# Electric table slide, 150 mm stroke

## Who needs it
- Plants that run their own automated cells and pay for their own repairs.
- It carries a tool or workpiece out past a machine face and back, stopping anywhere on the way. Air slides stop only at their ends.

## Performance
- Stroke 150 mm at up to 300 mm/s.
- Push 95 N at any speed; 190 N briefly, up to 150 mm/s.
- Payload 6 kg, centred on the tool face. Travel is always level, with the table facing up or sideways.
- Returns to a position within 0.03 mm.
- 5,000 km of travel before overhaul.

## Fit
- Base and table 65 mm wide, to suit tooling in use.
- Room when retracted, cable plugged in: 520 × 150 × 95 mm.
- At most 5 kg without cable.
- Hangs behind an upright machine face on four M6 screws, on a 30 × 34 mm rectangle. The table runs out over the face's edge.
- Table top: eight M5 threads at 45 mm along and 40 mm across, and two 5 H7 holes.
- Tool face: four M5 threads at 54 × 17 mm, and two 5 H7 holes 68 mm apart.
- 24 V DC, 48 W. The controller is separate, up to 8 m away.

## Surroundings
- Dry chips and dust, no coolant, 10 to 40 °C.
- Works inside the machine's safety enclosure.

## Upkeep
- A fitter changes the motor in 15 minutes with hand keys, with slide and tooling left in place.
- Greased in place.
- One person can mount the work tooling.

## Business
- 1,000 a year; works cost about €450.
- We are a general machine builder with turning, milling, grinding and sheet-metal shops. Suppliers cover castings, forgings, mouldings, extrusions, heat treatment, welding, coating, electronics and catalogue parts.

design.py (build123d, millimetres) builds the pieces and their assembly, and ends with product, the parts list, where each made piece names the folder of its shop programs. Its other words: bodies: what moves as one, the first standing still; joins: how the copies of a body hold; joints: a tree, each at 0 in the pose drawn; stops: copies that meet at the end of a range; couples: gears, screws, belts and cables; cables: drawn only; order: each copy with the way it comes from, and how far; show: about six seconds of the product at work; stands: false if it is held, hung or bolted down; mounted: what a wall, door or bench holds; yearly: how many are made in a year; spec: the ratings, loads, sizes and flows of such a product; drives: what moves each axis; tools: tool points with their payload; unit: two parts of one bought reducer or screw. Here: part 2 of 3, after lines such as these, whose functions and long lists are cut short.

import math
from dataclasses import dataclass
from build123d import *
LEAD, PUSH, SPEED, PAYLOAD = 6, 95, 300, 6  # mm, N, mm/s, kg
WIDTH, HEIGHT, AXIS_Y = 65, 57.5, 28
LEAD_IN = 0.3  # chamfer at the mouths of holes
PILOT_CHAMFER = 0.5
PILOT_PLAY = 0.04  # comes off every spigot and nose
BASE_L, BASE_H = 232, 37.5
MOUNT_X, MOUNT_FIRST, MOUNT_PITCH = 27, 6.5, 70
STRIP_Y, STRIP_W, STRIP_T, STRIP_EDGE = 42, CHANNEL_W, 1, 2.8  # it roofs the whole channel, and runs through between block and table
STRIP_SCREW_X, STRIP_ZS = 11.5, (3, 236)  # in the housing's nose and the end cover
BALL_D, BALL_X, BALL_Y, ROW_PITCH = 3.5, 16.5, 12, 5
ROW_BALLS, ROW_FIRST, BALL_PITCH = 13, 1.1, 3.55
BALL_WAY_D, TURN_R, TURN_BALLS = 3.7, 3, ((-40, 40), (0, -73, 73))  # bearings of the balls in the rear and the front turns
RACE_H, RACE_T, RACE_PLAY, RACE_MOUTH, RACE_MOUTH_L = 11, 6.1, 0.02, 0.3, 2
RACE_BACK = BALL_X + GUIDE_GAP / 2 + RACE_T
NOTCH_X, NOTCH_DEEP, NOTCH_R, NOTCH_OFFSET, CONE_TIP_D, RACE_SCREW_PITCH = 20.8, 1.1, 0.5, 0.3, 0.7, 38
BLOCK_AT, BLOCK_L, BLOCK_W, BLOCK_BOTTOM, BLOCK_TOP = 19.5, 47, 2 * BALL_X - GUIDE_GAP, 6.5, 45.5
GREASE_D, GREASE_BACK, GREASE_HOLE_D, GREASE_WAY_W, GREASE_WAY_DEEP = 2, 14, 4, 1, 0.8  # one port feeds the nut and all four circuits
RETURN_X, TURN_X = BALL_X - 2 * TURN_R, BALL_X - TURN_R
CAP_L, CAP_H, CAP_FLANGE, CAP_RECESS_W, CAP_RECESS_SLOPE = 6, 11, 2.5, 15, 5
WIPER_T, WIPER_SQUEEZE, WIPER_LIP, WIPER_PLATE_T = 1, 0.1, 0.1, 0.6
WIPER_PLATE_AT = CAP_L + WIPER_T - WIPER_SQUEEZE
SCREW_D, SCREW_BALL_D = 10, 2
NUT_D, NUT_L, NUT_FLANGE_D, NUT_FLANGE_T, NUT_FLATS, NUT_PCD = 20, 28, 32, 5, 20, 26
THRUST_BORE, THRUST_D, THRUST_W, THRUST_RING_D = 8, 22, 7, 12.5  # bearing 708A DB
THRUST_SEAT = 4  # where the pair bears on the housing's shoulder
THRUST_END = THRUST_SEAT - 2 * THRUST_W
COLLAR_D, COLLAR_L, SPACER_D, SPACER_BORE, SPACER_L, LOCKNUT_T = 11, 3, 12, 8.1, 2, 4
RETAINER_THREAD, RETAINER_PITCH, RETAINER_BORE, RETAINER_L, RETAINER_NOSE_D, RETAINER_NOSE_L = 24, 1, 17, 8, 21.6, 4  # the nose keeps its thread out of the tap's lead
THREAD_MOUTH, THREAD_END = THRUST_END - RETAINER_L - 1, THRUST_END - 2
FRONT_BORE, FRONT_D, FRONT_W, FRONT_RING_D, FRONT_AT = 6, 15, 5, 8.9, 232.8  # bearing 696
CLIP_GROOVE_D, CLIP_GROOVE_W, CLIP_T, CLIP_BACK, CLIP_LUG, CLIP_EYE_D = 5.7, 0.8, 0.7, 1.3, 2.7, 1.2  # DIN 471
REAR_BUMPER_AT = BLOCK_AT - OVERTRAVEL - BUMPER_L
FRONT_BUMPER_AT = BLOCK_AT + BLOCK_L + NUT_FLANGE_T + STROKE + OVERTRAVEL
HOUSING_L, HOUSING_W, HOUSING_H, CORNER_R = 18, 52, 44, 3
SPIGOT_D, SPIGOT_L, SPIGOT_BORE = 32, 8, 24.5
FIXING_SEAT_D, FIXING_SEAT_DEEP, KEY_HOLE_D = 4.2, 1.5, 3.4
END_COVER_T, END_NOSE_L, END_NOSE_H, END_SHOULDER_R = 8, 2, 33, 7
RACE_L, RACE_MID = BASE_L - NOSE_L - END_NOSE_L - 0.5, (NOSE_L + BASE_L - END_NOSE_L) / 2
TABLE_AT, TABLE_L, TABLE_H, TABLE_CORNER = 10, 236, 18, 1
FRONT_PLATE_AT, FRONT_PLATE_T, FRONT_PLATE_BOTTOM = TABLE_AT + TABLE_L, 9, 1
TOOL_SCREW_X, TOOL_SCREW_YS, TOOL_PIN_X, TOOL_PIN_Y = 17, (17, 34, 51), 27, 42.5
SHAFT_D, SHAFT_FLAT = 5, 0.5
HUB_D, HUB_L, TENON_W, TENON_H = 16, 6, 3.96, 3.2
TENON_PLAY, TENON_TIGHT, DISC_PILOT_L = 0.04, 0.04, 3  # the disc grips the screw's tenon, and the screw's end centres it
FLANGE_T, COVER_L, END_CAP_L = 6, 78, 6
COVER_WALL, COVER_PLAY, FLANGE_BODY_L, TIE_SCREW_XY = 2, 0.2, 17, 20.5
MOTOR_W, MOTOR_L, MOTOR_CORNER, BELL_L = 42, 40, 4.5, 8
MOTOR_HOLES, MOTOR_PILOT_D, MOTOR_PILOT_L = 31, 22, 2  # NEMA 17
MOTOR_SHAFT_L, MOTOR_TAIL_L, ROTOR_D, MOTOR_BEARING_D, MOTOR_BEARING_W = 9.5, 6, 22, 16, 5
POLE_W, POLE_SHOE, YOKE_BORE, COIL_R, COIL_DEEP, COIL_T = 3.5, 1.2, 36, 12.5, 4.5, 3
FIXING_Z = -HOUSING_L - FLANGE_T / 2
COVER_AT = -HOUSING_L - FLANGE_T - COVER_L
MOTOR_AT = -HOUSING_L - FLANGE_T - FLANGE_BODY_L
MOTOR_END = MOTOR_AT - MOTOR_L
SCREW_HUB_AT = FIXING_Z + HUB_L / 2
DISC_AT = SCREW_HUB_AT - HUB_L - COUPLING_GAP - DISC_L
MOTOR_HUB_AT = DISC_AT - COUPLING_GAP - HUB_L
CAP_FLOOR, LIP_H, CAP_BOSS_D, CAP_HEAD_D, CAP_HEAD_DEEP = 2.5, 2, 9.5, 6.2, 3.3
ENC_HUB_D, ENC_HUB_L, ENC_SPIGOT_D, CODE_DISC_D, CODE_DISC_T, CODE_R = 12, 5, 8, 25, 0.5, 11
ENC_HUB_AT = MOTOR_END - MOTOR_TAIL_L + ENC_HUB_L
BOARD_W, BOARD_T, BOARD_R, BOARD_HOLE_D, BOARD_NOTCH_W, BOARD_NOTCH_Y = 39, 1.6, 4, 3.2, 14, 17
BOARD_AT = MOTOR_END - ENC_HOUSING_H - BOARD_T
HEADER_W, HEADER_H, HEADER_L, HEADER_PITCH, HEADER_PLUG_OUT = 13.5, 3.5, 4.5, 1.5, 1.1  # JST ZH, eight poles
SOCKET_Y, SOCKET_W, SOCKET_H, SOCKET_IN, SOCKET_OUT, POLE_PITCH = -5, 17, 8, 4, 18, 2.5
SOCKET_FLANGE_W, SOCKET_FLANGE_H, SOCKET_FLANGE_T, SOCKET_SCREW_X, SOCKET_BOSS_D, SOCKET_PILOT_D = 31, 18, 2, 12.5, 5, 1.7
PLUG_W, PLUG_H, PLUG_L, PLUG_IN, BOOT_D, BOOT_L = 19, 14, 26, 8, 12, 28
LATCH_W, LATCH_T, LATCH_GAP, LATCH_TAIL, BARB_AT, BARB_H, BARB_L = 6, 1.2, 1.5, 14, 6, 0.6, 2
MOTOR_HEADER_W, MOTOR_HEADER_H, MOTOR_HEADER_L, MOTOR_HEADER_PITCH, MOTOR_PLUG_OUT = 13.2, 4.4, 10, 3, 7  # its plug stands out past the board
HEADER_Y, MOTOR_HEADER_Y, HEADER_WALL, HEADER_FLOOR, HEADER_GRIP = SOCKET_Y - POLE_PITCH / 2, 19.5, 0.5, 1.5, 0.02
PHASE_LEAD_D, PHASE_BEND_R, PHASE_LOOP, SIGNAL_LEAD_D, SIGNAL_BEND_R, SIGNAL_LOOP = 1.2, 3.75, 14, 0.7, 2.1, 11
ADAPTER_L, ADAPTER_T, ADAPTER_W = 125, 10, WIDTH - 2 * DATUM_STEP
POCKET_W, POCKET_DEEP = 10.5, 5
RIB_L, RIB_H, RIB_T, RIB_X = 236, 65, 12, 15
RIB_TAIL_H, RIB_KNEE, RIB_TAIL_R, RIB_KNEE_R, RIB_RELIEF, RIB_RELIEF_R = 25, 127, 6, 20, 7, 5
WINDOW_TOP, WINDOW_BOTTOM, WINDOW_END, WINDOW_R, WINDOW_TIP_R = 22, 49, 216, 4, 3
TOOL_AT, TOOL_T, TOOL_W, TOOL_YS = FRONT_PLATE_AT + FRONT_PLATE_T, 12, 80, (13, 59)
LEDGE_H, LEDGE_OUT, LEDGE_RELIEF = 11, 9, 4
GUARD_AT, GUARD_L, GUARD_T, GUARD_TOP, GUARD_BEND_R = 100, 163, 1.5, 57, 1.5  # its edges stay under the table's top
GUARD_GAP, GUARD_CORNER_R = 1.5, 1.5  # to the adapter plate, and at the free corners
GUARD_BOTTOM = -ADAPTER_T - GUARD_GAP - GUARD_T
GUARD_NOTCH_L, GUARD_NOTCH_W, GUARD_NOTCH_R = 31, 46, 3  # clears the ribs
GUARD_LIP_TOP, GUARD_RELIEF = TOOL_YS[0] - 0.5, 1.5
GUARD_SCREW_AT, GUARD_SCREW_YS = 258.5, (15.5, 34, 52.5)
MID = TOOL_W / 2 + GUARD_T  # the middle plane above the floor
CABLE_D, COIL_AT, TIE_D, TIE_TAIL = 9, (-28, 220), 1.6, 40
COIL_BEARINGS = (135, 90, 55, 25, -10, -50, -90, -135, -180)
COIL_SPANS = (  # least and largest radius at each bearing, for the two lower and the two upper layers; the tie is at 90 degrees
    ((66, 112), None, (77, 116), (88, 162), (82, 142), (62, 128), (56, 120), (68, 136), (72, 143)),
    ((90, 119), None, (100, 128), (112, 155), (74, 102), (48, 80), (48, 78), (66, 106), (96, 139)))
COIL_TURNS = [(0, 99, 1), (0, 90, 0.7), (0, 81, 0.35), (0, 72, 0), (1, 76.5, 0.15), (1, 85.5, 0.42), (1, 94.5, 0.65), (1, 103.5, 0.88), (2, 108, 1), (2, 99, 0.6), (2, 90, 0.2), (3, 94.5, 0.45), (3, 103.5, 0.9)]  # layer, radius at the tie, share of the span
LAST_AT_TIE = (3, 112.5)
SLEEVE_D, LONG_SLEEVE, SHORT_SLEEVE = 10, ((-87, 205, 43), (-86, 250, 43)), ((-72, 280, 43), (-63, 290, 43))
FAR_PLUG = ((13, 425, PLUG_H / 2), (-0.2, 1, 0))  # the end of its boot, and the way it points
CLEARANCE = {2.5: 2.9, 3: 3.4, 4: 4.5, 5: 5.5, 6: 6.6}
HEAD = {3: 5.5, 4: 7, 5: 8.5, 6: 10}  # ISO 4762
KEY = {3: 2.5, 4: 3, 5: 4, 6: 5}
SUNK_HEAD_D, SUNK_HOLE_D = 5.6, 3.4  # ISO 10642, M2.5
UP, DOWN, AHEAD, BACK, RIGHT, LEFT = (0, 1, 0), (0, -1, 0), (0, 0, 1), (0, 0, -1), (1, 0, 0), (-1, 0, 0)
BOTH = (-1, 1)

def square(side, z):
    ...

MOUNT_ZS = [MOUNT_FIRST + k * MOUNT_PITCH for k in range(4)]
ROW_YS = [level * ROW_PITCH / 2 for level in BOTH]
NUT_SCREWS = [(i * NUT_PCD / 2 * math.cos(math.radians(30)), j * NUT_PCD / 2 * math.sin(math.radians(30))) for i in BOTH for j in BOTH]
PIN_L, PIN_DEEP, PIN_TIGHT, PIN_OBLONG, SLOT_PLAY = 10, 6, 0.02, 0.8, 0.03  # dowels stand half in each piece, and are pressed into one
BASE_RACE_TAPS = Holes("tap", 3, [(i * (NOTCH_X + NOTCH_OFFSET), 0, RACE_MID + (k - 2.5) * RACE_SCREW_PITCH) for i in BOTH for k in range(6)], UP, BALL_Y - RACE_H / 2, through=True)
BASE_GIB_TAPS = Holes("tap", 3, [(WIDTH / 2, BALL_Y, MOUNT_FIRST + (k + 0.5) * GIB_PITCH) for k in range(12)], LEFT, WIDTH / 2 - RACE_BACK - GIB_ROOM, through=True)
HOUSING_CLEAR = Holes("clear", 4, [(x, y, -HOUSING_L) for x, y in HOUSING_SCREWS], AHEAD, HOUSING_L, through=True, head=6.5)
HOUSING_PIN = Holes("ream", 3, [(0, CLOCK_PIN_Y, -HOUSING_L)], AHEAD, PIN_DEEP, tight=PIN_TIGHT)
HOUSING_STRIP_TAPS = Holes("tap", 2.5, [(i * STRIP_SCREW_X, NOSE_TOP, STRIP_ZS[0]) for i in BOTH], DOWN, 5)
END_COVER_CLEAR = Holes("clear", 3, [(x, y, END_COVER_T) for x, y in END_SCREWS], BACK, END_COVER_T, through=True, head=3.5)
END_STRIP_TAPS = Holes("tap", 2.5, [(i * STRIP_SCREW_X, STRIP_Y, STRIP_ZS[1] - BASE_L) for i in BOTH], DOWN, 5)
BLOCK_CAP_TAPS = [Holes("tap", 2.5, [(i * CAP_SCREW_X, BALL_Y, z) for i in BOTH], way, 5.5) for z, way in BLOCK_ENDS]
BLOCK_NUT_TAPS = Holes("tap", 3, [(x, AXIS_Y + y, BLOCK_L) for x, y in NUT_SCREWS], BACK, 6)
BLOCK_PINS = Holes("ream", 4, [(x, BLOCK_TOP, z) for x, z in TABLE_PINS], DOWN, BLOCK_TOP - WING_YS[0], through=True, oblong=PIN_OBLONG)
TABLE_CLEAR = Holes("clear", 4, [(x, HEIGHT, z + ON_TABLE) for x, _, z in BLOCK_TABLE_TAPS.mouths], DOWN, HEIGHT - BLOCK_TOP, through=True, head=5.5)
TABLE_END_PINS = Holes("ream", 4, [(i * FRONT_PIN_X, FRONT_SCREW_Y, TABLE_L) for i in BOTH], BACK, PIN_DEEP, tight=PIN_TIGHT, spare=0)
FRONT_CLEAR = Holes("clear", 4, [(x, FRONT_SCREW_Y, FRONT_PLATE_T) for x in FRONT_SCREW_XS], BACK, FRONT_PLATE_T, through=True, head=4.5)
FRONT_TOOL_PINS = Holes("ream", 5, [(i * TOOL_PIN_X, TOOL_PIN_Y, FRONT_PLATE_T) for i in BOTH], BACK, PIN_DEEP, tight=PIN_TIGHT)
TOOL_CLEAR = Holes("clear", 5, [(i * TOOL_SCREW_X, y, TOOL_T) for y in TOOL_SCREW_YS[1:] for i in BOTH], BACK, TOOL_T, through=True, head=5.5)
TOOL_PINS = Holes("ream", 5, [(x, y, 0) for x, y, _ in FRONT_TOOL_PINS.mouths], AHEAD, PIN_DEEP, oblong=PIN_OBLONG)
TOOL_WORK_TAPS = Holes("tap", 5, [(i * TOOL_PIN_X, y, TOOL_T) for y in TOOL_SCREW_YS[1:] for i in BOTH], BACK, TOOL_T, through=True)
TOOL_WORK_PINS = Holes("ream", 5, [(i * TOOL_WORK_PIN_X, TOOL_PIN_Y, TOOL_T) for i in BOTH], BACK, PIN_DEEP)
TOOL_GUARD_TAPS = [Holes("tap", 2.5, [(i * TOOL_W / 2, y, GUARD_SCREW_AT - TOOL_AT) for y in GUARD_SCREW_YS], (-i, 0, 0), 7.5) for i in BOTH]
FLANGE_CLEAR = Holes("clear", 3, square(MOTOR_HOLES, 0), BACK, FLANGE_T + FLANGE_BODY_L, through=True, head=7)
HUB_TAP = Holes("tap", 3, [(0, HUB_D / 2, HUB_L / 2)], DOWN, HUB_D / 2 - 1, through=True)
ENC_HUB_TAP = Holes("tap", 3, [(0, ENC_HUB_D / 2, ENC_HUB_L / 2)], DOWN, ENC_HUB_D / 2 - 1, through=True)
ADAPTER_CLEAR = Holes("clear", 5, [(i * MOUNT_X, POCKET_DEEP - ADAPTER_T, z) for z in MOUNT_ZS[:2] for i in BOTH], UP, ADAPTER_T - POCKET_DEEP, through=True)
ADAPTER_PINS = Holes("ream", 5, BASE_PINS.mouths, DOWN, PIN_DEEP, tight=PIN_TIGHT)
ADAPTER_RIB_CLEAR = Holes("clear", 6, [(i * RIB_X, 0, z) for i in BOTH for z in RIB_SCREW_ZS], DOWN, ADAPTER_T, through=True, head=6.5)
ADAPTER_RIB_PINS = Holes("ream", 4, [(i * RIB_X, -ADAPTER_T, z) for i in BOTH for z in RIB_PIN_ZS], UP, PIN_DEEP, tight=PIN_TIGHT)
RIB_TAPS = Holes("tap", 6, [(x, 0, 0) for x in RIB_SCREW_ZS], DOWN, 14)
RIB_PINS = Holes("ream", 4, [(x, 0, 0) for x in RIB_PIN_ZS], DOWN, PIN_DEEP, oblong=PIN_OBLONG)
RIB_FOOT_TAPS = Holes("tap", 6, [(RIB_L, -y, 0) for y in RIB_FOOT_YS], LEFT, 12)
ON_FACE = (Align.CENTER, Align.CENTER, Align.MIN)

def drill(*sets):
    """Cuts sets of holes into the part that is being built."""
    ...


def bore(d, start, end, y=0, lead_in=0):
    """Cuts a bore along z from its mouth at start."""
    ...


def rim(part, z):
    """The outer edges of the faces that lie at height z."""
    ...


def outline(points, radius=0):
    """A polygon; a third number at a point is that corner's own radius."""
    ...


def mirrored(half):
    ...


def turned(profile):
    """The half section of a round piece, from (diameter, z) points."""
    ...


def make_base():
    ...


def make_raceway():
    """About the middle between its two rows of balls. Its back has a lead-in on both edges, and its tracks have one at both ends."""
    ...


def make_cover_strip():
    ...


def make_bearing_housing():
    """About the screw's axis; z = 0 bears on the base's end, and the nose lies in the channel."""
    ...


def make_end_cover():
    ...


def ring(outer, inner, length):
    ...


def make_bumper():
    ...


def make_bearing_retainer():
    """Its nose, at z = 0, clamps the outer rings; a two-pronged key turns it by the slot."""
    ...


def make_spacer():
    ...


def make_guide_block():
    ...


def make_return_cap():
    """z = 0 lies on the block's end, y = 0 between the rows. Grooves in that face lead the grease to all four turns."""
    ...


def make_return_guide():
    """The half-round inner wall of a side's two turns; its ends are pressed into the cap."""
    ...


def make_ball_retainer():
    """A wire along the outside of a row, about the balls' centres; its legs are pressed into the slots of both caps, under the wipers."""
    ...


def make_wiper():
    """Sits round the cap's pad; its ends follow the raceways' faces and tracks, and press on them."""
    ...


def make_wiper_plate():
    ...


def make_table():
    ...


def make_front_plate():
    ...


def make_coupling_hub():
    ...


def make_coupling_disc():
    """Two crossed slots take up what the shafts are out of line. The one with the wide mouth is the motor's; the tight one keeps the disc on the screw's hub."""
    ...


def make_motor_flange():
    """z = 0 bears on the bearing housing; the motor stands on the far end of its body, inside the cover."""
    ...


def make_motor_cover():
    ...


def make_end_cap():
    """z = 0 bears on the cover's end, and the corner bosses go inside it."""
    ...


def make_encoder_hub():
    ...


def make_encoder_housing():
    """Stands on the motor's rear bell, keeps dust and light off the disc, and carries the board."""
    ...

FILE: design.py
def board_outline():
    side, notch = BOARD_W / 2, BOARD_NOTCH_W / 2
    return outline(mirrored([(side, -side, BOARD_R), (side, side, BOARD_R), (notch, side), (notch, BOARD_NOTCH_Y, 1)]))


def make_encoder_board():
    """Its top faces the disc; the notch lets the motor's plug by."""
    with BuildPart() as board:
        extrude(board_outline(), BOARD_T, dir=AHEAD)
        with Locations(*square(MOTOR_HOLES, 0)):
            Cylinder(BOARD_HOLE_D / 2, BOARD_T, align=ON_FACE, mode=Mode.SUBTRACT)
    return board.part


# ---- Mount, tool plate and guard
def adapter_pockets():
    """For the screws' heads, open at the edge; the rear pair at the end too."""
    with BuildSketch() as pockets:
        for side in BOTH:
            with Locations((side * (MOUNT_X + POCKET_W / 2), MOUNT_ZS[1])):
                SlotCenterToCenter(POCKET_W, POCKET_W)
            with Locations((side * (MOUNT_X + POCKET_W / 2), MOUNT_FIRST - POCKET_W / 2)):
                RectangleRounded(2 * POCKET_W, 2 * POCKET_W, POCKET_W / 2)
    return pockets.sketch


def make_adapter_plate():
    with BuildPart() as plate:
        Box(ADAPTER_W, ADAPTER_T, ADAPTER_L, align=(Align.CENTER, Align.MAX, Align.MIN))
        chamfer(plate.faces().sort_by(Axis.Y)[-1].edges(), LEAD_IN)
        extrude(Plane.XZ.offset(ADAPTER_T) * adapter_pockets(), POCKET_DEEP, dir=UP, mode=Mode.SUBTRACT)
        drill(ADAPTER_CLEAR, ADAPTER_PINS, ADAPTER_RIB_CLEAR, ADAPTER_RIB_PINS)
    return plate.part


def rib_outline():
    return outline([
        (0, 0), (0, -RIB_TAIL_H, RIB_TAIL_R), (RIB_KNEE, -RIB_H, RIB_KNEE_R), (RIB_L, -RIB_H),
        (RIB_L, -RIB_RELIEF), (ADAPTER_L, -RIB_RELIEF, RIB_RELIEF_R), (ADAPTER_L, 0)])


def window_outline():
    """Its lower edge follows the rib's taper."""
    tip = RIB_KNEE - (WINDOW_BOTTOM - WINDOW_TOP) * RIB_KNEE / (RIB_H - RIB_TAIL_H)
    return outline([(tip, -WINDOW_TOP, WINDOW_TIP_R), (RIB_KNEE, -WINDOW_BOTTOM), (WINDOW_END, -WINDOW_BOTTOM), (WINDOW_END, -WINDOW_TOP)], WINDOW_R)


def make_rib():
    """Drawn flat: x along the travel, y = 0 on the adapter plate."""
    with BuildPart() as rib:
        extrude(rib_outline(), RIB_T / 2, both=True)
        extrude(window_outline(), RIB_T / 2, both=True, mode=Mode.SUBTRACT)
        chamfer(rib.edges().group_by(Axis.Z)[0] + rib.edges().group_by(Axis.Z)[-1], LEAD_IN)
        drill(RIB_TAPS, RIB_PINS, RIB_FOOT_TAPS)
    return rib.part


def tool_plate_outline():
    return outline(mirrored([(TOOL_W / 2, y) for y in TOOL_YS]))


def make_tool_plate():
    """The work is pinned and screwed to its face, by two 5 H7 holes and four M5, and lies on its ledge; the groove keeps the corner clear."""
    with BuildPart() as plate:
        extrude(tool_plate_outline(), TOOL_T, dir=AHEAD)
        with Locations((0, TOOL_YS[0], TOOL_T)):
            Box(TOOL_W, LEDGE_H, LEDGE_OUT, align=(Align.CENTER, Align.MIN, Align.MIN))
            with Locations((0, LEDGE_H, 0)):
                Box(TOOL_W, LEDGE_RELIEF, LEDGE_RELIEF, align=(Align.CENTER, Align.MIN, Align.MAX), mode=Mode.SUBTRACT)
        drill(TOOL_CLEAR, TOOL_PINS, TOOL_WORK_TAPS, TOOL_WORK_PINS, *TOOL_GUARD_TAPS)
    return plate.part


GUARD_LIP_W = TOOL_W - 2 * GUARD_BEND_R - 2 * GUARD_RELIEF
GUARD_RELIEF_L = GUARD_BEND_R + 2 * GUARD_T
GUARD_SINKS = [(side * MID, y, GUARD_SCREW_AT - GUARD_AT) for side in BOTH for y in GUARD_SCREW_YS]


def make_guard():
    """A channel of sheet round the underside and both sides, closed at the front by a lip up to the tool plate.

    It keeps chips off; fingers are kept away by the enclosure of the machine that the slide works in.
    """
    outer, floor = GUARD_BEND_R + GUARD_T, GUARD_BOTTOM + GUARD_T
    channel = outline([
        (-MID, GUARD_TOP), (-MID, GUARD_BOTTOM, outer), (MID, GUARD_BOTTOM, outer), (MID, GUARD_TOP),
        (MID - GUARD_T, GUARD_TOP), (MID - GUARD_T, floor, GUARD_BEND_R), (GUARD_T - MID, floor, GUARD_BEND_R), (GUARD_T - MID, GUARD_TOP)])
    root = GUARD_L - GUARD_RELIEF_L
    lip = Plane.YZ * outline([
        (GUARD_BOTTOM, root), (GUARD_BOTTOM, GUARD_L, outer), (GUARD_LIP_TOP, GUARD_L),
        (GUARD_LIP_TOP, GUARD_L - GUARD_T), (floor, GUARD_L - GUARD_T, GUARD_BEND_R), (floor, root)])
    with BuildPart() as guard:
        extrude(channel, GUARD_L, dir=AHEAD)
        with Locations((0, GUARD_BOTTOM, root)):
            Box(GUARD_LIP_W + 2 * GUARD_RELIEF, 2 * GUARD_T, GUARD_RELIEF_L, align=ON_FACE, mode=Mode.SUBTRACT)
        extrude(lip, GUARD_LIP_W / 2, both=True)
        with BuildSketch(Plane.XZ.offset(-GUARD_BOTTOM)):
            RectangleRounded(GUARD_NOTCH_W, 2 * GUARD_NOTCH_L, GUARD_NOTCH_R)
        extrude(amount=-GUARD_T, mode=Mode.SUBTRACT)
        fillet(guard.edges().filter_by(Axis.X).group_by(Axis.Y)[-1], GUARD_CORNER_R)
        fillet(guard.edges().filter_by(Axis.Z).filter_by_position(Axis.Y, GUARD_LIP_TOP - 0.01, GUARD_LIP_TOP + 0.01), GUARD_CORNER_R)
        with Locations(*[Plane(p, z_dir=(p[0], 0, 0)) for p in GUARD_SINKS]):
            CounterSinkHole(SUNK_HOLE_D / 2, SUNK_HEAD_D / 2, GUARD_T, counter_sink_angle=90)
    return guard.part


# ---- Bought: ball screw and bearings
THREAD_FROM, THREAD_TO = THRUST_SEAT + COLLAR_L, FRONT_AT - 2
LOCKNUT_AT = THRUST_END - SPACER_L
SHAFT_END = SCREW_HUB_AT - HUB_L - DISC_PILOT_L


def make_ball_screw():
    """Rolled, right-handed, with its ends finished; z = 0 at the base's rear end."""
    clip, tip, c = FRONT_AT + FRONT_W, BASE_L + END_COVER_T, LEAD_IN
    turn = Helix(LEAD, LEAD, SCREW_D / 2 + 0.15)
    with BuildPart() as groove:
        with BuildSketch(Plane(turn @ 0, z_dir=turn % 0)):
            Circle(SCREW_BALL_D / 2 + 0.05)
        sweep(path=turn, is_frenet=True)
    with BuildPart() as screw:
        revolve(turned([
            (0, SHAFT_END), (SHAFT_D - 2 * c, SHAFT_END), (SHAFT_D, SHAFT_END + c), (SHAFT_D, SCREW_HUB_AT),
            (THRUST_BORE - 1, SCREW_HUB_AT), (THRUST_BORE, SCREW_HUB_AT + 0.5), (THRUST_BORE, THRUST_SEAT),
            (COLLAR_D, THRUST_SEAT), (COLLAR_D, THREAD_FROM), (SCREW_D, THREAD_FROM), (SCREW_D, THREAD_TO),
            (THRUST_BORE, THREAD_TO), (THRUST_BORE, FRONT_AT), (FRONT_BORE, FRONT_AT), (FRONT_BORE, clip),
            (CLIP_GROOVE_D, clip), (CLIP_GROOVE_D, clip + CLIP_GROOVE_W), (FRONT_BORE, clip + CLIP_GROOVE_W),
            (FRONT_BORE, tip - c), (FRONT_BORE - 2 * c, tip), (0, tip)]), Axis.Z)
        with Locations((SHAFT_FLAT - SHAFT_D, 0, SHAFT_END)):
            Box(SHAFT_D, SHAFT_D, SCREW_HUB_AT - SHAFT_END, align=ON_FACE, mode=Mode.SUBTRACT)
        for k in range(int((THREAD_TO - THREAD_FROM) / LEAD) - 1):
            with Locations(Location((0, 0, THREAD_FROM + (k + 0.75) * LEAD), (0, 0, 90))):
                add(groove.part, mode=Mode.SUBTRACT)
    return screw.part


def make_ball_nut():
    """The flange bears on the block at z = 0; three deflectors in its wall return the balls, and its grease hole lies over the block's port."""
    with BuildPart() as nut:
        with BuildSketch():
            Circle(NUT_FLANGE_D / 2)
            Rectangle(NUT_FLANGE_D, NUT_FLATS, mode=Mode.INTERSECT)
            with Locations(*NUT_SCREWS):
                Circle(CLEARANCE[3] / 2, mode=Mode.SUBTRACT)
        extrude(amount=NUT_FLANGE_T)
        with BuildSketch():
            Circle((NUT_D - PILOT_PLAY) / 2)
        extrude(amount=-NUT_L)
        chamfer(rim(nut, -NUT_L), PILOT_CHAMFER)
        for k in range(3):
            with BuildSketch(Plane.YZ.rotated((0, 0, 120 * k)).offset(NUT_D / 2 - 1)), Locations((0, -(k + 1) * NUT_L / 4)):
                SlotOverall(9, 4.5, rotation=40)
            extrude(amount=1, mode=Mode.SUBTRACT)
        bore(SCREW_D + 0.2, NUT_FLANGE_T, -NUT_L)
        with Locations(Plane((0, 0, -GREASE_BACK), z_dir=DOWN)):
            Cylinder(GREASE_D / 2, NUT_D / 2, align=ON_FACE, mode=Mode.SUBTRACT)
    return nut.part


def make_thrust_inner_ring():
    return ring(THRUST_RING_D, THRUST_BORE, THRUST_W)


def make_thrust_outer_ring():
    track, ball = (THRUST_D + THRUST_RING_D) / 4 - 0.7, 3.2
    with BuildPart() as outer:
        add(ring(THRUST_D, THRUST_RING_D + 0.04, THRUST_W))
        chamfer(rim(outer, 0) + rim(outer, THRUST_W), LEAD_IN)
        bore(2 * track + ball - 1, 1.5, THRUST_W - 1.5)
        with Locations((0, 0, THRUST_W / 2)), PolarLocations(track, 9):
            Sphere(ball / 2, rotation=(0, 90, 0))
    return outer.part


def make_front_inner_ring():
    return ring(FRONT_RING_D, FRONT_BORE, FRONT_W)


def make_front_outer_ring():
    with BuildPart() as outer:
        add(ring(FRONT_D, FRONT_RING_D + 0.04, FRONT_W))
        chamfer(rim(outer, 0) + rim(outer, FRONT_W), LEAD_IN)
    return outer.part


def make_clip():
    """Goes on over the screw's end, with pliers in its two eyes."""
    with BuildPart() as clip:
        with BuildSketch():
            Circle(CLIP_GROOVE_D / 2 + CLIP_BACK)
            with PolarLocations((CLIP_GROOVE_D + CLIP_LUG) / 2 - 0.1, 2, -22, 88):
                Circle(CLIP_LUG / 2)
                Circle(CLIP_EYE_D / 2, mode=Mode.SUBTRACT)
            Circle(CLIP_GROOVE_D / 2, mode=Mode.SUBTRACT)
            Rectangle(2 * CLIP_GROOVE_D, CLIP_T, align=(Align.MIN, Align.CENTER), mode=Mode.SUBTRACT)
        extrude(amount=CLIP_T)
    return clip.part


def make_locknut():
    with BuildPart() as nut:
        with BuildSketch():
            RegularPolygon(13 / 2, 6, major_radius=False)
            Circle(THRUST_BORE / 2, mode=Mode.SUBTRACT)
        extrude(amount=LOCKNUT_T)
    return nut.part


def make_ball():
    with BuildPart() as ball:
        Sphere(BALL_D / 2)
    return ball.part


# ---- Bought: stepper motor; z = 0 is its mounting face
STACK_L = MOTOR_L - 2 * BELL_L
MOTOR_TAP_DEEP = 5.5


def motor_outline():
    side = MOTOR_W / 2
    return outline(mirrored([(side - MOTOR_CORNER, -side), (side, MOTOR_CORNER - side), (side, side - MOTOR_CORNER), (side - MOTOR_CORNER, side)]))


def make_motor_stator():
    """The laminated stack with its eight poles."""
    with BuildPart() as stator:
        with BuildSketch(Plane.XY.offset(-BELL_L)):
            add(motor_outline())
            Circle(YOKE_BORE / 2, mode=Mode.SUBTRACT)
            with PolarLocations((YOKE_BORE + ROTOR_D) / 4, 8):
                Rectangle((YOKE_BORE - ROTOR_D) / 2 + 1, POLE_W)
            with PolarLocations(ROTOR_D / 2, 8):
                Rectangle(2 * POLE_SHOE, 2 * POLE_W)
            Circle(ROTOR_D / 2 + 0.1, mode=Mode.SUBTRACT)
        extrude(amount=-STACK_L)
    return stator.part


def make_motor_coil():
    """Wound round one pole; z points outward."""
    with BuildPart() as coil:
        with BuildSketch():
            RectangleRounded(POLE_W + 2 * COIL_T, STACK_L + 2 * COIL_T, COIL_T)
            Rectangle(POLE_W, STACK_L, mode=Mode.SUBTRACT)
        extrude(amount=COIL_DEEP)
    return coil.part


def make_motor_bell(pilot):
    """z = 0 is its outer face; it is hollow for the coils' ends, and seats a bearing."""
    with BuildPart() as bell:
        extrude(motor_outline(), BELL_L, dir=BACK)
        if pilot:
            Cylinder((MOTOR_PILOT_D - PILOT_PLAY) / 2, MOTOR_PILOT_L, align=ON_FACE)
        bore(YOKE_BORE, -BELL_L, COIL_T + 1 - BELL_L)
        with Locations((0, 0, -MOTOR_BEARING_W - 1)):
            Cylinder(MOTOR_BEARING_D / 2 + 2, MOTOR_BEARING_W, align=ON_FACE)
        bore(MOTOR_BEARING_D, -BELL_L, -1)
        bore(SHAFT_D + 2, MOTOR_PILOT_L, -BELL_L)
        with Locations(*[Plane(p, z_dir=BACK) for p in square(MOTOR_HOLES, 0)]):
            Cylinder(3 / 2, MOTOR_TAP_DEEP, align=ON_FACE, mode=Mode.SUBTRACT)
    return bell.part


def make_motor_bearing():
    return ring(MOTOR_BEARING_D, SHAFT_D + 0.04, MOTOR_BEARING_W)


def make_motor_rotor():
    """Two toothed cups on a magnet, half a tooth apart, on a shaft with a flat at each end."""
    cup = STACK_L / 2 - 1
    with BuildPart() as rotor:
        with Locations((0, 0, -MOTOR_L - MOTOR_TAIL_L)):
            Cylinder(SHAFT_D / 2, MOTOR_TAIL_L + MOTOR_L + MOTOR_SHAFT_L, align=ON_FACE)
        with Locations((0, 0, -MOTOR_L / 2)):
            Cylinder(ROTOR_D / 2 - 1.5, STACK_L)
            Cylinder(SHAFT_D / 2 + 1.5, MOTOR_L - 2 * (MOTOR_BEARING_W + 1) - 0.04)
        for z, phase in ((-BELL_L - cup, 0), (BELL_L - MOTOR_L, 3.6)):
            with BuildSketch(Plane.XY.offset(z)):
                Circle(ROTOR_D / 2)
                with PolarLocations(ROTOR_D / 2, 50, phase):
                    Rectangle(1.4, 0.7, mode=Mode.SUBTRACT)
            extrude(amount=cup)
        with Locations((0, SHAFT_D - SHAFT_FLAT, MOTOR_PILOT_L + 0.5), (0, SHAFT_D - SHAFT_FLAT, -MOTOR_L - 0.5 - MOTOR_SHAFT_L)):
            Box(SHAFT_D, SHAFT_D, MOTOR_SHAFT_L, align=ON_FACE, mode=Mode.SUBTRACT)
    return rotor.part


def make_code_disc():
    return ring(CODE_DISC_D, ENC_SPIGOT_D, CODE_DISC_T)


# ---- Bought: connectors and what sits on the cable
def keyed(width, height, wall):
    """A plug's nose within that wall. One corner is cut off, so that it goes in one way only."""
    x, y = width / 2 - wall, height / 2 - wall
    return outline([(-x, -y), (x, -y), (x, y / 2), (x - y / 2, y), (-x, y)])


def make_header(width, height, length):
    with BuildPart() as header:
        Box(width, height, length, align=ON_FACE)
        extrude(Pos(Z=length) * keyed(width, height, HEADER_WALL), length - HEADER_FLOOR, dir=BACK, mode=Mode.SUBTRACT)
    return header.part


def make_header_plug(width, height, length, out):
    """Its nose is a little larger than the header's mouth, and locks by friction."""
    with BuildPart() as plug:
        with Locations((0, 0, length)):
            Box(width, height, out, align=ON_FACE)
        extrude(Pos(Z=length) * keyed(width, height, HEADER_WALL - HEADER_GRIP), length - HEADER_FLOOR, dir=BACK)
    return plug.part


def plug_nose():
    return keyed(SOCKET_W, SOCKET_H, 1)


def make_socket():
    """Twelve poles in two rows; its flange lies on the end cap at z = 0."""
    with BuildPart() as socket:
        with BuildSketch(Plane.XY.offset(-SOCKET_IN)):
            RectangleRounded(SOCKET_W, SOCKET_H, 0.5)
        extrude(amount=SOCKET_IN + SOCKET_OUT)
        with BuildSketch():
            RectangleRounded(SOCKET_FLANGE_W, SOCKET_FLANGE_H, 3)
            with GridLocations(2 * SOCKET_SCREW_X, 0, 2, 1):
                Circle(1.2, mode=Mode.SUBTRACT)
        extrude(amount=SOCKET_FLANGE_T)
        extrude(Pos(Z=SOCKET_OUT) * plug_nose(), PLUG_IN, dir=BACK, mode=Mode.SUBTRACT)
        barb = outline([(0, 0), (BARB_H, 0), (0, BARB_L)])
        extrude(Plane.YZ * Pos(SOCKET_H / 2, SOCKET_OUT - BARB_AT) * barb, LATCH_W / 2, both=True)
    return socket.part


def make_plug():
    """z = 0 meets the socket's mouth; the cable leaves through the boot. A thumb on the latch's tail lifts its hook off the barb."""
    under, hook, tip = PLUG_H / 2 + LATCH_GAP, SOCKET_H / 2 + 0.05, -BARB_AT - BARB_L
    latch = outline([
        (under, -BARB_AT), (hook, -BARB_AT), (hook + BARB_H, tip), (under + LATCH_T, tip), (under + LATCH_T, LATCH_TAIL), (under, LATCH_TAIL),
        (under, 2 * LATCH_T), (PLUG_H / 2, 2 * LATCH_T), (PLUG_H / 2, LATCH_T), (under, LATCH_T)])
    with BuildPart() as plug:
        extrude(plug_nose(), PLUG_IN, dir=BACK)
        with BuildSketch():
            RectangleRounded(PLUG_W, PLUG_H, 2)
        extrude(amount=PLUG_L)
        with Locations((0, 0, PLUG_L)):
            Cone(PLUG_H / 2 - 0.1, BOOT_D / 2, BOOT_L, align=ON_FACE)
        extrude(Plane.YZ * latch, LATCH_W / 2, both=True)
    return plug.part


def make_sleeve(ends):
    return ring(SLEEVE_D, CABLE_D, (Vector(ends[1]) - Vector(ends[0])).length)


# ---- Bought: screws and pins
def recess(key, top, depth):
    with BuildSketch(Plane.XY.offset(top)) as hexagon:
        RegularPolygon(key / 2, 6, major_radius=False)
    extrude(hexagon.sketch, -depth, mode=Mode.SUBTRACT)


def shank(d, length):
    return [(0, -length), (0.76 * d, -length), (d, 0.12 * d - length)]


def make_cap_screw(d, length):
    with BuildPart() as screw:
        revolve(turned([*shank(d, length), (d, 0), (HEAD[d], 0), (HEAD[d], 0.9 * d), (0.9 * HEAD[d], d), (0, d)]), Axis.Z)
        recess(KEY[d], d, 0.55 * d)
    return screw.part


def make_round_head_screw(d, length, head, high, key):
    with BuildPart() as screw:
        revolve(turned([*shank(d, length), (d, 0), (head, 0), (head, 0.2 * high), (0.85 * head, 0.6 * high), (0.5 * head, high), (0, high)]), Axis.Z)
        recess(key, high, 0.6 * high)
    return screw.part


def make_sunk_screw(d, length):
    with BuildPart() as screw:
        revolve(turned([*shank(d, length), (d, (d - SUNK_HEAD_D) / 2), (SUNK_HEAD_D, 0), (0, 0)]), Axis.Z)
        recess(1.5, 0, 1)
    return screw.part


def make_set_screw(d, length):
    with BuildPart() as screw:
        revolve(turned([*shank(d, length), (d, 0), (0, 0)]), Axis.Z)
        recess(d / 2, 0, 2)
    return screw.part


def make_cone_screw(d, length):
    with BuildPart() as screw:
        revolve(turned([(0, -length), (CONE_TIP_D, -length), (d, (d - CONE_TIP_D) / 2 - length), (d, 0), (0, 0)]), Axis.Z)
        recess(d / 2, 0, 2)
    return screw.part


def make_pin(d):
    with BuildPart() as pin:
        Cylinder(d / 2, PIN_L, align=ON_FACE)
        chamfer(pin.edges().filter_by(GeomType.CIRCLE), 0.1 * d)
    return pin.part


# ---- Places
FLIP, FLATS_DOWN = Rot(0, 180, 0), Rot(0, 0, 180)


def station(x, y=0):
    """Lays a piece's z along the travel, with its origin at x and y in the middle plane."""
    return Plane((x, y, MID), x_dir=(0, 0, -1), z_dir=(1, 0, 0)).location


def on_axis(x):
    return station(x, AXIS_Y)


def on_flat(hub, length):
    """A set screw in a hub, its tip on the shaft's flat."""
    return Plane((0, SHAFT_D / 2 - SHAFT_FLAT + length, hub.mouths[0][2]), z_dir=UP).location


def lying(start, way):
    return Plane(start, x_dir=Vector(0, 0, 1).cross(Vector(way)), z_dir=way).location


AT_BLOCK, AT_TABLE, AT_FLANGE = station(BLOCK_AT), station(TABLE_AT), on_axis(-HOUSING_L)
AT_CAPS = [station(BLOCK_AT, BALL_Y) * FLIP, station(BLOCK_AT + BLOCK_L, BALL_Y)]
AT_SCREW_HUB, AT_MOTOR_HUB, AT_ENC_HUB = on_axis(SCREW_HUB_AT) * Rot(0, 0, 90) * FLIP, on_axis(MOTOR_HUB_AT) * FLATS_DOWN, on_axis(ENC_HUB_AT) * FLATS_DOWN * FLIP
AT_HEADER = station(BOARD_AT, AXIS_Y + HEADER_Y) * FLIP
AT_MOTOR_HEADER = station(MOTOR_END, AXIS_Y + MOTOR_HEADER_Y) * FLIP
AT_SOCKET = station(COVER_AT - END_CAP_L, AXIS_Y + SOCKET_Y) * FLIP
CONE_POINT = BALL_Y - (RACE_H - RACE_PLAY) / 2 + NOTCH_DEEP - NOTCH_OFFSET - CONE_TIP_D / 2  # where the cone lies on the notch's rear flank
CIRCUITS = [(side, y) for side in BOTH for y in ROW_YS]
ROWS = [AT_BLOCK * Pos(side * x, BALL_Y + y, ROW_FIRST + k * BALL_PITCH) for x in (BALL_X, RETURN_X) for side, y in CIRCUITS for k in range(ROW_BALLS)]
TURNS = [cap * Pos(side * TURN_X, y, 0) * Rot(0, angle, 0) * Pos(0, 0, TURN_R) for cap, angles in zip(AT_CAPS, TURN_BALLS) for angle in angles for side, y in CIRCUITS]

if __name__ == "__main__":
    raceway, bumper, cap, guide, ball = make_raceway(), make_bumper(), make_return_cap(), make_return_guide(), make_ball()
    retainer, wiper, wiper_plate = make_ball_retainer(), make_wiper(), make_wiper_plate()
    hub, rib, plug, thrust_inner, thrust_outer = make_coupling_hub(), make_rib(), make_plug(), make_thrust_inner_ring(), make_thrust_outer_ring()
    coil, motor_bearing = make_motor_coil(), make_motor_bearing()
    pin3, pin4, pin5, half = make_pin(3), make_pin(4), make_pin(5), PIN_L / 2
    m3x10, m3x16, m3x20, m3x70 = [make_cap_screw(*s) for s in ((3, 10), (3, 16), (3, 20), (3, 70))]
    m4x12, m4x20, m5x14, m6x16 = [make_cap_screw(*s) for s in ((4, 12), (4, 20), (5, 14), (6, 16))]
    short_button, long_button = [make_round_head_screw(2.5, length, 4.7, 1.4, 1.5) for length in (5, 12)]
    button, tapping = make_round_head_screw(3, 10, 5.7, 1.65, 2), make_round_head_screw(2.2, 6.5, 4, 1.6, 1.3)
    sunk, grub, long_grub, cone = make_sunk_screw(2.5, 8), make_set_screw(3, 4), make_set_screw(3, 8), make_cone_screw(3, 6)
    assembly = Compound(children=[
        station(0) * make_base(),  # Base-1
        *[station(RACE_MID, BALL_Y) * Rot(0, a, 0) * Pos(BALL_X, 0, 0) * raceway for a in (180, 0)],  # Raceway
        *[station(0) * seat * cone for seat in BASE_RACE_TAPS.seats(CONE_POINT - 6)],  # Raceway screw
        *[station(0) * seat * long_grub for seat in BASE_GIB_TAPS.seats(WIDTH / 2 - RACE_BACK - 8)],  # Gib screw
        Plane((sum(STRIP_ZS) / 2, STRIP_Y, MID), x_dir=RIGHT, z_dir=UP).location * make_cover_strip(),  # Cover strip-1
        *[place * seat * short_button for place, holes in ((on_axis(0), HOUSING_STRIP_TAPS), (station(BASE_L), END_STRIP_TAPS)) for seat in holes.seats(-STRIP_T)],  # Strip screw
        on_axis(0) * make_bearing_housing(),  # Bearing housing-1
        *[on_axis(0) * seat * m4x20 for seat in HOUSING_CLEAR.seats()],  # Housing screw
        station(BASE_L) * make_end_cover(),  # End cover-1
        *[station(BASE_L) * seat * m3x10 for seat in END_COVER_CLEAR.seats()],  # End cover screw
        *[on_axis(x) * bumper for x in (REAR_BUMPER_AT, FRONT_BUMPER_AT)],  # Bumper
        on_axis(0) * make_ball_screw(),  # Ball screw-1
        *[on_axis(THRUST_SEAT - k * THRUST_W) * thrust_inner for k in (1, 2)],  # Thrust inner ring
        *[on_axis(THRUST_SEAT - k * THRUST_W) * thrust_outer for k in (1, 2)],  # Thrust outer ring
        on_axis(LOCKNUT_AT) * make_spacer(),  # Spacer-1
        on_axis(LOCKNUT_AT - LOCKNUT_T) * make_locknut(),  # Locknut-1
        on_axis(THRUST_END) * FLIP * make_bearing_retainer(),  # Bearing retainer-1
        on_axis(FRONT_AT) * make_front_inner_ring(),  # Front inner ring-1
        on_axis(FRONT_AT) * make_front_outer_ring(),  # Front outer ring-1
        on_axis(FRONT_AT + FRONT_W) * make_clip(),  # Clip-1
        AT_BLOCK * make_guide_block(),  # Guide block-1
        *[place * cap for place in AT_CAPS],  # Return cap
        *[place * Pos(s * TURN_X, 0, 0) * guide for place in AT_CAPS for s in BOTH],  # Return guide
        *[place * Pos(0, 0, CAP_L) * wiper for place in AT_CAPS],  # Wiper
        *[place * Pos(0, 0, WIPER_PLATE_AT) * wiper_plate for place in AT_CAPS],  # Wiper plate
        *[AT_BLOCK * seat * long_button for holes in BLOCK_CAP_TAPS for seat in holes.seats(-WIPER_PLATE_AT - WIPER_PLATE_T)],  # Return cap screw
        *[place * ball for place in ROWS + TURNS],  # Ball
        *[AT_BLOCK * Pos(side * BALL_X, BALL_Y + y, BLOCK_L / 2) * Rot(0, 180 * (side < 0), 0) * retainer for side, y in CIRCUITS],  # Ball retainer
        on_axis(BLOCK_AT + BLOCK_L) * make_ball_nut(),  # Ball nut-1

        *[AT_BLOCK * seat * button for seat in BLOCK_NUT_TAPS.seats(-NUT_FLANGE_T)],  # Nut screw
        AT_TABLE * make_table(),  # Table-1
        *[AT_BLOCK * seat * pin4 for seat in BLOCK_PINS.seats(half)],  # Table pin
        *[AT_TABLE * seat * m4x12 for seat in TABLE_CLEAR.seats()],  # Table screw
        station(FRONT_PLATE_AT) * make_front_plate(),  # Front plate-1
        *[AT_TABLE * seat * pin4 for seat in TABLE_END_PINS.seats(half)],  # Front plate pin
        *[station(FRONT_PLATE_AT) * seat * m4x12 for seat in FRONT_CLEAR.seats()],  # Front plate screw
        *[place * hub for place in (AT_SCREW_HUB, AT_MOTOR_HUB)],  # Coupling hub
        *[place * on_flat(tap, 4) * grub for place, tap in ((AT_SCREW_HUB, HUB_TAP), (AT_MOTOR_HUB, HUB_TAP), (AT_ENC_HUB, ENC_HUB_TAP))],  # Hub set screw
        on_axis(DISC_AT) * make_coupling_disc(),  # Coupling disc-1
        AT_FLANGE * make_motor_flange(),  # Motor flange-1
        on_axis(0) * HOUSING_PIN.seats(half)[0] * pin3,  # Clocking pin-1
        on_axis(FIXING_Z) * Plane((0, FIXING_SEAT_DEEP - SPIGOT_D / 2 - 10, 0), z_dir=DOWN).location * make_set_screw(4, 10),  # Fixing screw-1
        on_axis(MOTOR_AT) * make_motor_stator(),  # Motor stator-1
        *[on_axis(MOTOR_AT - MOTOR_L / 2) * Plane.YZ.rotated((0, 0, a)).offset(COIL_R).location * coil for a in range(0, 360, 45)],  # Motor coil
        on_axis(MOTOR_AT) * make_motor_bell(pilot=True),  # Motor front bell-1
        on_axis(MOTOR_END) * FLIP * make_motor_bell(pilot=False),  # Motor rear bell-1
        *[on_axis(x) * motor_bearing for x in (MOTOR_AT - 1 - MOTOR_BEARING_W, MOTOR_END + 1)],  # Motor bearing
        on_axis(MOTOR_AT) * FLATS_DOWN * make_motor_rotor(),  # Motor rotor-1
        *[AT_FLANGE * seat * m3x20 for seat in FLANGE_CLEAR.seats()],  # Motor screw
        AT_ENC_HUB * make_encoder_hub(),  # Encoder hub-1
        AT_ENC_HUB * Pos(0, 0, ENC_HUB_L) * make_code_disc(),  # Code disc-1
        on_axis(MOTOR_END) * FLIP * make_encoder_housing(),  # Encoder housing-1
        on_axis(BOARD_AT) * make_encoder_board(),  # Encoder board-1
        *[on_axis(BOARD_AT) * Pos(p) * FLIP * m3x16 for p in square(MOTOR_HOLES, 0)],  # Encoder screw
        AT_HEADER * make_header(HEADER_W, HEADER_H, HEADER_L),  # Encoder header-1
        AT_HEADER * make_header_plug(HEADER_W, HEADER_H, HEADER_L, HEADER_PLUG_OUT),  # Encoder plug-1
        AT_MOTOR_HEADER * make_header(MOTOR_HEADER_W, MOTOR_HEADER_H, MOTOR_HEADER_L),  # Motor header-1
        AT_MOTOR_HEADER * make_header_plug(MOTOR_HEADER_W, MOTOR_HEADER_H, MOTOR_HEADER_L, MOTOR_PLUG_OUT),  # Motor plug-1
        on_axis(COVER_AT) * make_motor_cover(),  # Motor cover-1
        on_axis(COVER_AT) * make_end_cap(),  # End cap-1
        *[on_axis(COVER_AT) * Pos(p) * FLIP * m3x70 for p in square(2 * TIE_SCREW_XY, CAP_HEAD_DEEP - END_CAP_L)],  # End cap screw
        AT_SOCKET * make_socket(),  # Socket-1
        *[AT_SOCKET * Pos(s * SOCKET_SCREW_X, 0, SOCKET_FLANGE_T) * tapping for s in BOTH],  # Socket screw
        AT_SOCKET * Pos(0, 0, SOCKET_OUT) * plug,  # Plug-1
        lying(*FAR_PLUG) * Pos(0, 0, PLUG_L + BOOT_L) * FLIP * plug,  # Plug-2
        lying(LONG_SLEEVE[0], Vector(LONG_SLEEVE[1]) - Vector(LONG_SLEEVE[0])) * make_sleeve(LONG_SLEEVE),  # Long marker sleeve-1
        lying(SHORT_SLEEVE[0], Vector(SHORT_SLEEVE[1]) - Vector(SHORT_SLEEVE[0])) * make_sleeve(SHORT_SLEEVE),  # Short marker sleeve-1
        station(0) * make_adapter_plate(),  # Adapter plate-1
        *[station(0) * seat * pin5 for seat in ADAPTER_PINS.seats(half)],  # Adapter pin
        *[station(0) * seat * m5x14 for seat in ADAPTER_CLEAR.seats()],  # Adapter screw
        *[Pos(0, -ADAPTER_T, MID - s * RIB_X) * rib for s in BOTH],  # Rib
        *[station(0) * seat * pin4 for seat in ADAPTER_RIB_PINS.seats(half)],  # Rib pin
        *[station(0) * seat * m6x16 for seat in ADAPTER_RIB_CLEAR.seats()],  # Rib screw
        station(TOOL_AT) * make_tool_plate(),  # Tool plate-1
        *[station(FRONT_PLATE_AT) * seat * pin5 for seat in FRONT_TOOL_PINS.seats(half)],  # Tool pin
        *[station(TOOL_AT) * seat * m5x14 for seat in TOOL_CLEAR.seats()],  # Tool screw
        station(GUARD_AT) * make_guard(),  # Guard-1
        *[station(TOOL_AT) * seat * sunk for holes in TOOL_GUARD_TAPS for seat in holes.seats(-GUARD_T)],  # Guard screw
    ])


def copies(name, last, first=1):
    return [f"{name}-{k}" for k in range(first, last + 1)]


def put(what, way, travel):
    return {"put": [what] if isinstance(what, str) else what, "from": way, "travel": travel}


def made(name, material, finish, **more):
    return {name: {"folder": name.lower().replace(" ", "_"), "material": material, "finish": finish, **more}}


def bought(name, what, finish="blackened steel", **more):
    return {name: {"bought": what, "finish": finish, **more}}


def threads(male, d, pitch, *spans):
    return [{"male": male, "d": d, "pitch": pitch, "from": a, "to": b} for a, b in spans]


def tied_height(layer):
    return TIE_D + CABLE_D / 2 + layer * CABLE_D * math.sin(math.radians(60))


def cable_tie():
    """Round the outermost strands of the bundle, with its tail standing up."""
    r, points = (CABLE_D + TIE_D) / 2, []
    strands = [(LAST_AT_TIE, (-10, 90)), (COIL_TURNS[-2], (90, 140)), (COIL_TURNS[4], (140,)), (COIL_TURNS[3], (180, 270)), (COIL_TURNS[0], (270, 330))]
    for (layer, at_tie, *_), bearings in strands:
        for c, s in [(math.cos(math.radians(b)), math.sin(math.radians(b))) for b in bearings]:
            points.append(["base", (COIL_AT[0], COIL_AT[1] + at_tie + r * c, tied_height(layer) + r * s), (0, -s, c)])
    x, y, z = points[0][1]
    return {"d": TIE_D, "finish": "black plastic", "through": [*points, ["base", (x, y + TIE_D, z), (0, 0, 1)], ["base", (x, y + TIE_D, z + TIE_TAIL), (0, 0, 1)]]}


def controller_cable():
    """From the plug's boot round the coil, through both sleeves and the tie, to the far plug."""
    boot = COVER_AT - END_CAP_L - SOCKET_OUT - PLUG_L - BOOT_L
    points = [(boot, AXIS_Y + SOCKET_Y, MID), (-222, 52, 35), (-251, 125, 21), (-247, 186, 11), (-200, 229, CABLE_D / 2), (-150, 262, CABLE_D / 2)]
    for layer, at_tie, share in COIL_TURNS:
        for bearing, span in zip(COIL_BEARINGS, COIL_SPANS[layer // 2]):
            r, z = (span[0] + share * (span[1] - span[0]), CABLE_D * (1.1 * layer + 0.5)) if span else (at_tie, tied_height(layer))
            points.append((COIL_AT[0] + r * math.cos(math.radians(bearing)), COIL_AT[1] + r * math.sin(math.radians(bearing)), z))
    points[-5:] = [(48, 207, 36), (2, 180, 40), (-36, 170, 43), (-76, 180, 43), *LONG_SLEEVE, *SHORT_SLEEVE, (COIL_AT[0], COIL_AT[1] + LAST_AT_TIE[1], tied_height(LAST_AT_TIE[0])), (2, 361, 24), (15, 395, 13), FAR_PLUG[0]]
    ways = {p: Vector(b) - Vector(a) for a, p, b in zip(points, points[1:], points[2:])}
    ways |= {p: Vector(ends[1]) - Vector(ends[0]) for ends in (LONG_SLEEVE, SHORT_SLEEVE) for p in ends} | {points[0]: Vector(LEFT), points[-1]: Vector(FAR_PLUG[1])}
    return {"d": CABLE_D, "finish": "black rubber", "through": [["base", p, ways[p].normalized()] for p in points]}


def phase_lead(pole, colour):
    """Its loop to one side lets the plug go into the motor's header while the end cap is held clear."""
    r, side, apart = PHASE_BEND_R, math.copysign(1, pole), 1.5 * (abs(pole) - 0.5)
    start, end = MOTOR_END - MOTOR_HEADER_L - MOTOR_PLUG_OUT, COVER_AT - END_CAP_L + SOCKET_IN
    x0, x1, z0, z1, far = start - r - apart, end + r + 1.5 - apart, MID + pole * MOTOR_HEADER_PITCH, MID + pole * POLE_PITCH, MID + side * PHASE_LOOP
    top, y, out, back = AXIS_Y + MOTOR_HEADER_Y, AXIS_Y + SOCKET_Y + POLE_PITCH / 2, (0, 0, side), (0, 0, -side)
    way = [((start, top, z0), LEFT), ((x0, top - r, z0), DOWN),
           ((x0, top - 2 * r, z0 + side * r), out), ((x0, top - 2 * r, far), out), (((x0 + x1) / 2, top - 3 * r, far + side * r), DOWN),
           ((x1, top - 4 * r, far), back), ((x1, top - 4 * r, z1 + side * r), back), ((x1, top - 5 * r, z1), DOWN), ((end, y, z1), LEFT)]
    return {"d": PHASE_LEAD_D, "finish": f"{colour} plastic", "through": [["base", *p] for p in way]}


def encoder_lead(pole, colour):
    """Its loop lets the plug go into the header while the end cap is held clear."""
    r, start, end = SIGNAL_BEND_R, BOARD_AT - HEADER_L - HEADER_PLUG_OUT, COVER_AT - END_CAP_L + SOCKET_IN
    y, z, pole_z, wide = AXIS_Y + HEADER_Y, MID + pole * HEADER_PITCH, MID + pole * POLE_PITCH, 1.5 * r
    way = [((start, y, z), LEFT), ((start - r, y - r, z), DOWN), ((end + r + 2 * wide, y - SIGNAL_LOOP, pole_z), DOWN),
           ((end + r + wide, y - SIGNAL_LOOP - wide, pole_z), LEFT), ((end + r, y - SIGNAL_LOOP, pole_z), UP), ((end + r, y - r, pole_z), UP), ((end, y, pole_z), LEFT)]
    return {"d": SIGNAL_LEAD_D, "finish": f"{colour} plastic", "through": [["base", *p] for p in way]}


def index_lead(side, colour):
    """From an end of the encoder's header to an outer pole of the socket's upper row. It loops to one side, clear of the socket's screw bosses."""
    r, start, end = SIGNAL_BEND_R, BOARD_AT - HEADER_L - HEADER_PLUG_OUT, COVER_AT - END_CAP_L + SOCKET_IN
    y, top, wide = AXIS_Y + HEADER_Y, AXIS_Y + SOCKET_Y + POLE_PITCH / 2, 1.5 * r
    z, pole_z, out, back = MID + side * 3.5 * HEADER_PITCH, MID + side * 2.5 * POLE_PITCH, (0, 0, side), (0, 0, -side)
    far = pole_z + side * SIGNAL_LOOP
    way = [((start, y, z), LEFT), ((start - r, y, z + side * r), out), ((end + 3 * wide, top, far), out),
           ((end + 2 * wide, top, far + side * wide), LEFT), ((end + wide, top, far), back), ((end + wide, top, pole_z + side * wide), back), ((end, top, pole_z), LEFT)]
    return {"d": SIGNAL_LEAD_D, "finish": f"{colour} plastic", "through": [["base", *p] for p in way]}


FRONT, REAR, ABOVE, BELOW, TOP_SIDE, FLOOR_SIDE = (1, 0, 0), (-1, 0, 0), (0, 1, 0), (0, -1, 0), (0, 0, 1), (0, 0, -1)
PLATE, PROFILE = "aluminium 6061-T6", "aluminium 6063-T6"
MOTOR = "hybrid stepper motor NEMA 17, 42 x 40, shafts 9.5 and 6 with flats, keyed header, 1.8 deg, 0.4 N m, fast winding for a 24 V chopper: 3 A, 0.5 ohm, 0.9 mH"
BALL_SCREW = "ball screw 10 x 6, rolled C10, with flanged nut and finished ends"
THRUST = "angular contact ball bearing 708A DB, 8 x 22 x 7, of a matched pair, back to back, light preload"
FRONT_BEARING = "ball bearing 696ZZ, 6 x 15 x 5, two shields"
TOOL_POINT = (TOOL_AT + TOOL_T, TOOL_PIN_Y, MID)
BELL_THREADS = threads(False, 3, 0.5, *zip(square(MOTOR_HOLES, 0), square(MOTOR_HOLES, -MOTOR_TAP_DEEP)))


def balls(rows, places):
    """The balls at those places in those rows: rows 0 to 3 carry the load, 4 to 7 return."""
    return [f"Ball-{row * ROW_BALLS + k + 1}" for row in rows for k in places]


def turn_balls(k):
    """The balls at the k-th bearing of all turns."""
    return copies("Ball", len(ROWS) + 4 * k + 4, len(ROWS) + 4 * k + 1)


product = {
    "name": "Electric table slide, 65 wide, 150 stroke, with mount and guard",
    "yearly": 1000,
    "pieces": {
        **made("Base", PROFILE, "aluminium"),
        **made("Raceway", "bearing steel 100Cr6", "steel"),
        **made("Cover strip", "aluminium 5052-H32", "aluminium"),
        **made("Bearing housing", PLATE, "aluminium", threads=threads(False, RETAINER_THREAD, RETAINER_PITCH, ((0, 0, THREAD_MOUTH), (0, 0, THREAD_END)))),
        **made("End cover", PLATE, "aluminium"),
        **made("Bumper", "TPU", "#c8781e plastic"),
        **made("Spacer", "steel C45", "blackened steel"),
        **made("Bearing retainer", "free-cutting steel 11SMnPb30", "blackened steel", threads=threads(True, RETAINER_THREAD, RETAINER_PITCH, ((0, 0, RETAINER_NOSE_L), (0, 0, RETAINER_L)))),
        **made("Guide block", "case-hardening steel 16MnCr5", "steel"),
        **made("Return cap", "acetal (POM)", "black plastic"),
        **made("Return guide", "acetal (POM)", "black plastic"),
        **made("Ball retainer", "stainless steel 304", "stainless steel"),
        **made("Wiper", "rubber NBR", "black rubber"),
        **made("Wiper plate", "stainless steel 304", "stainless steel"),
        **made("Table", PROFILE, "aluminium"),
        **made("Front plate", PLATE, "aluminium"),
        **made("Coupling hub", PLATE, "aluminium"),
        **made("Coupling disc", "acetal (POM)", "black plastic"),
        **made("Motor flange", PLATE, "aluminium"),
        **made("Encoder hub", PLATE, "aluminium"),
        **made("Encoder housing", "PC-ABS", "black plastic"),
        **made("Encoder board", "FR4", "green plastic"),
        **made("Motor cover", PROFILE, "aluminium"),
        **made("End cap", "PC-ABS", "#bfc0ba plastic"),
        **made("Adapter plate", PLATE, "aluminium"),
        **made("Rib", PLATE, "aluminium"),
        **made("Tool plate", PLATE, "aluminium"),
        **made("Guard", "steel DC01", "zinc steel"),
        **bought("Ball screw", BALL_SCREW, "steel", material="steel", grams=140, threads=threads(True, THRUST_BORE, 1, ((0, 0, SCREW_HUB_AT), (0, 0, LOCKNUT_AT + 1)))),
        **bought("Ball nut", BALL_SCREW, "steel", material="steel", grams=65),
        **bought("Thrust inner ring", THRUST, "steel", material="steel", grams=4),
        **bought("Thrust outer ring", THRUST, "steel", material="steel", grams=9),
        **bought("Front inner ring", FRONT_BEARING, "steel", material="steel", grams=1.2),
        **bought("Front outer ring", FRONT_BEARING, "steel", material="steel", grams=2.7),
        **bought("Clip", "circlip DIN 471, 6 x 0.7", material="spring steel", grams=0.1, flexible=True),
        **bought("Locknut", "ISO4035 M8x1"),
        **bought("Ball", f"BALL {BALL_D}", "steel"),
        **bought("Motor stator", MOTOR, "dark grey paint", material="steel", grams=115),
        **bought("Motor coil", MOTOR, "copper", material="copper", grams=5),
        **bought("Motor front bell", MOTOR, "aluminium", material="aluminium", grams=25, threads=BELL_THREADS),
        **bought("Motor rear bell", MOTOR, "aluminium", material="aluminium", grams=24, threads=BELL_THREADS),
        **bought("Motor bearing", MOTOR, "steel", material="steel", grams=5),
        **bought("Motor rotor", MOTOR, "steel", material="steel", grams=70),
        **bought("Motor header", MOTOR, "black plastic", material="PA6", grams=1),
        **bought("Motor plug", "crimp plug, 4 poles, 3 mm pitch, keyed, friction lock, 5 A", "black plastic", material="PA6", grams=1),
        **bought("Code disc", "reflective encoder code disc, 200 lines and index mark, 25 x 8", "chrome", material="stainless steel", grams=2),
        **bought("Encoder header", "JST ZH header, 8 poles, keyed, 1 A", "white plastic", material="PA6", grams=0.4),
        **bought("Encoder plug", "JST ZH crimp plug, 8 poles, keyed, friction lock, 1 A", "white plastic", material="PA6", grams=0.3),
        **bought("Socket", "panel socket, 12 poles, keyed, 3 A", "black plastic", material="PA6", grams=5),
        **bought("Plug", "latching cable plug with boot, 12 poles, keyed, 3 A", "black plastic", material="PA6", grams=12),
        **bought("Long marker sleeve", "heat-shrink cable marker 9 x 46", "white plastic", material="HDPE", grams=0.6),
        **bought("Short marker sleeve", "heat-shrink cable marker 9 x 14", "white plastic", material="HDPE", grams=0.2),
        **bought("Raceway screw", "cone point set screw ISO 4027, M3 x 6", material="steel", grams=0.2, threads=threads(True, 3, 0.5, ((0, 0, 0), (0, 0, -5)))),
        **bought("Gib screw", "ISO4026 M3x8"),
        **bought("Strip screw", "ISO7380 M2.5x5"),
        **bought("Housing screw", "ISO4762 M4x20"),
        **bought("End cover screw", "ISO4762 M3x10"),
        **bought("Return cap screw", "ISO7380 M2.5x12"),
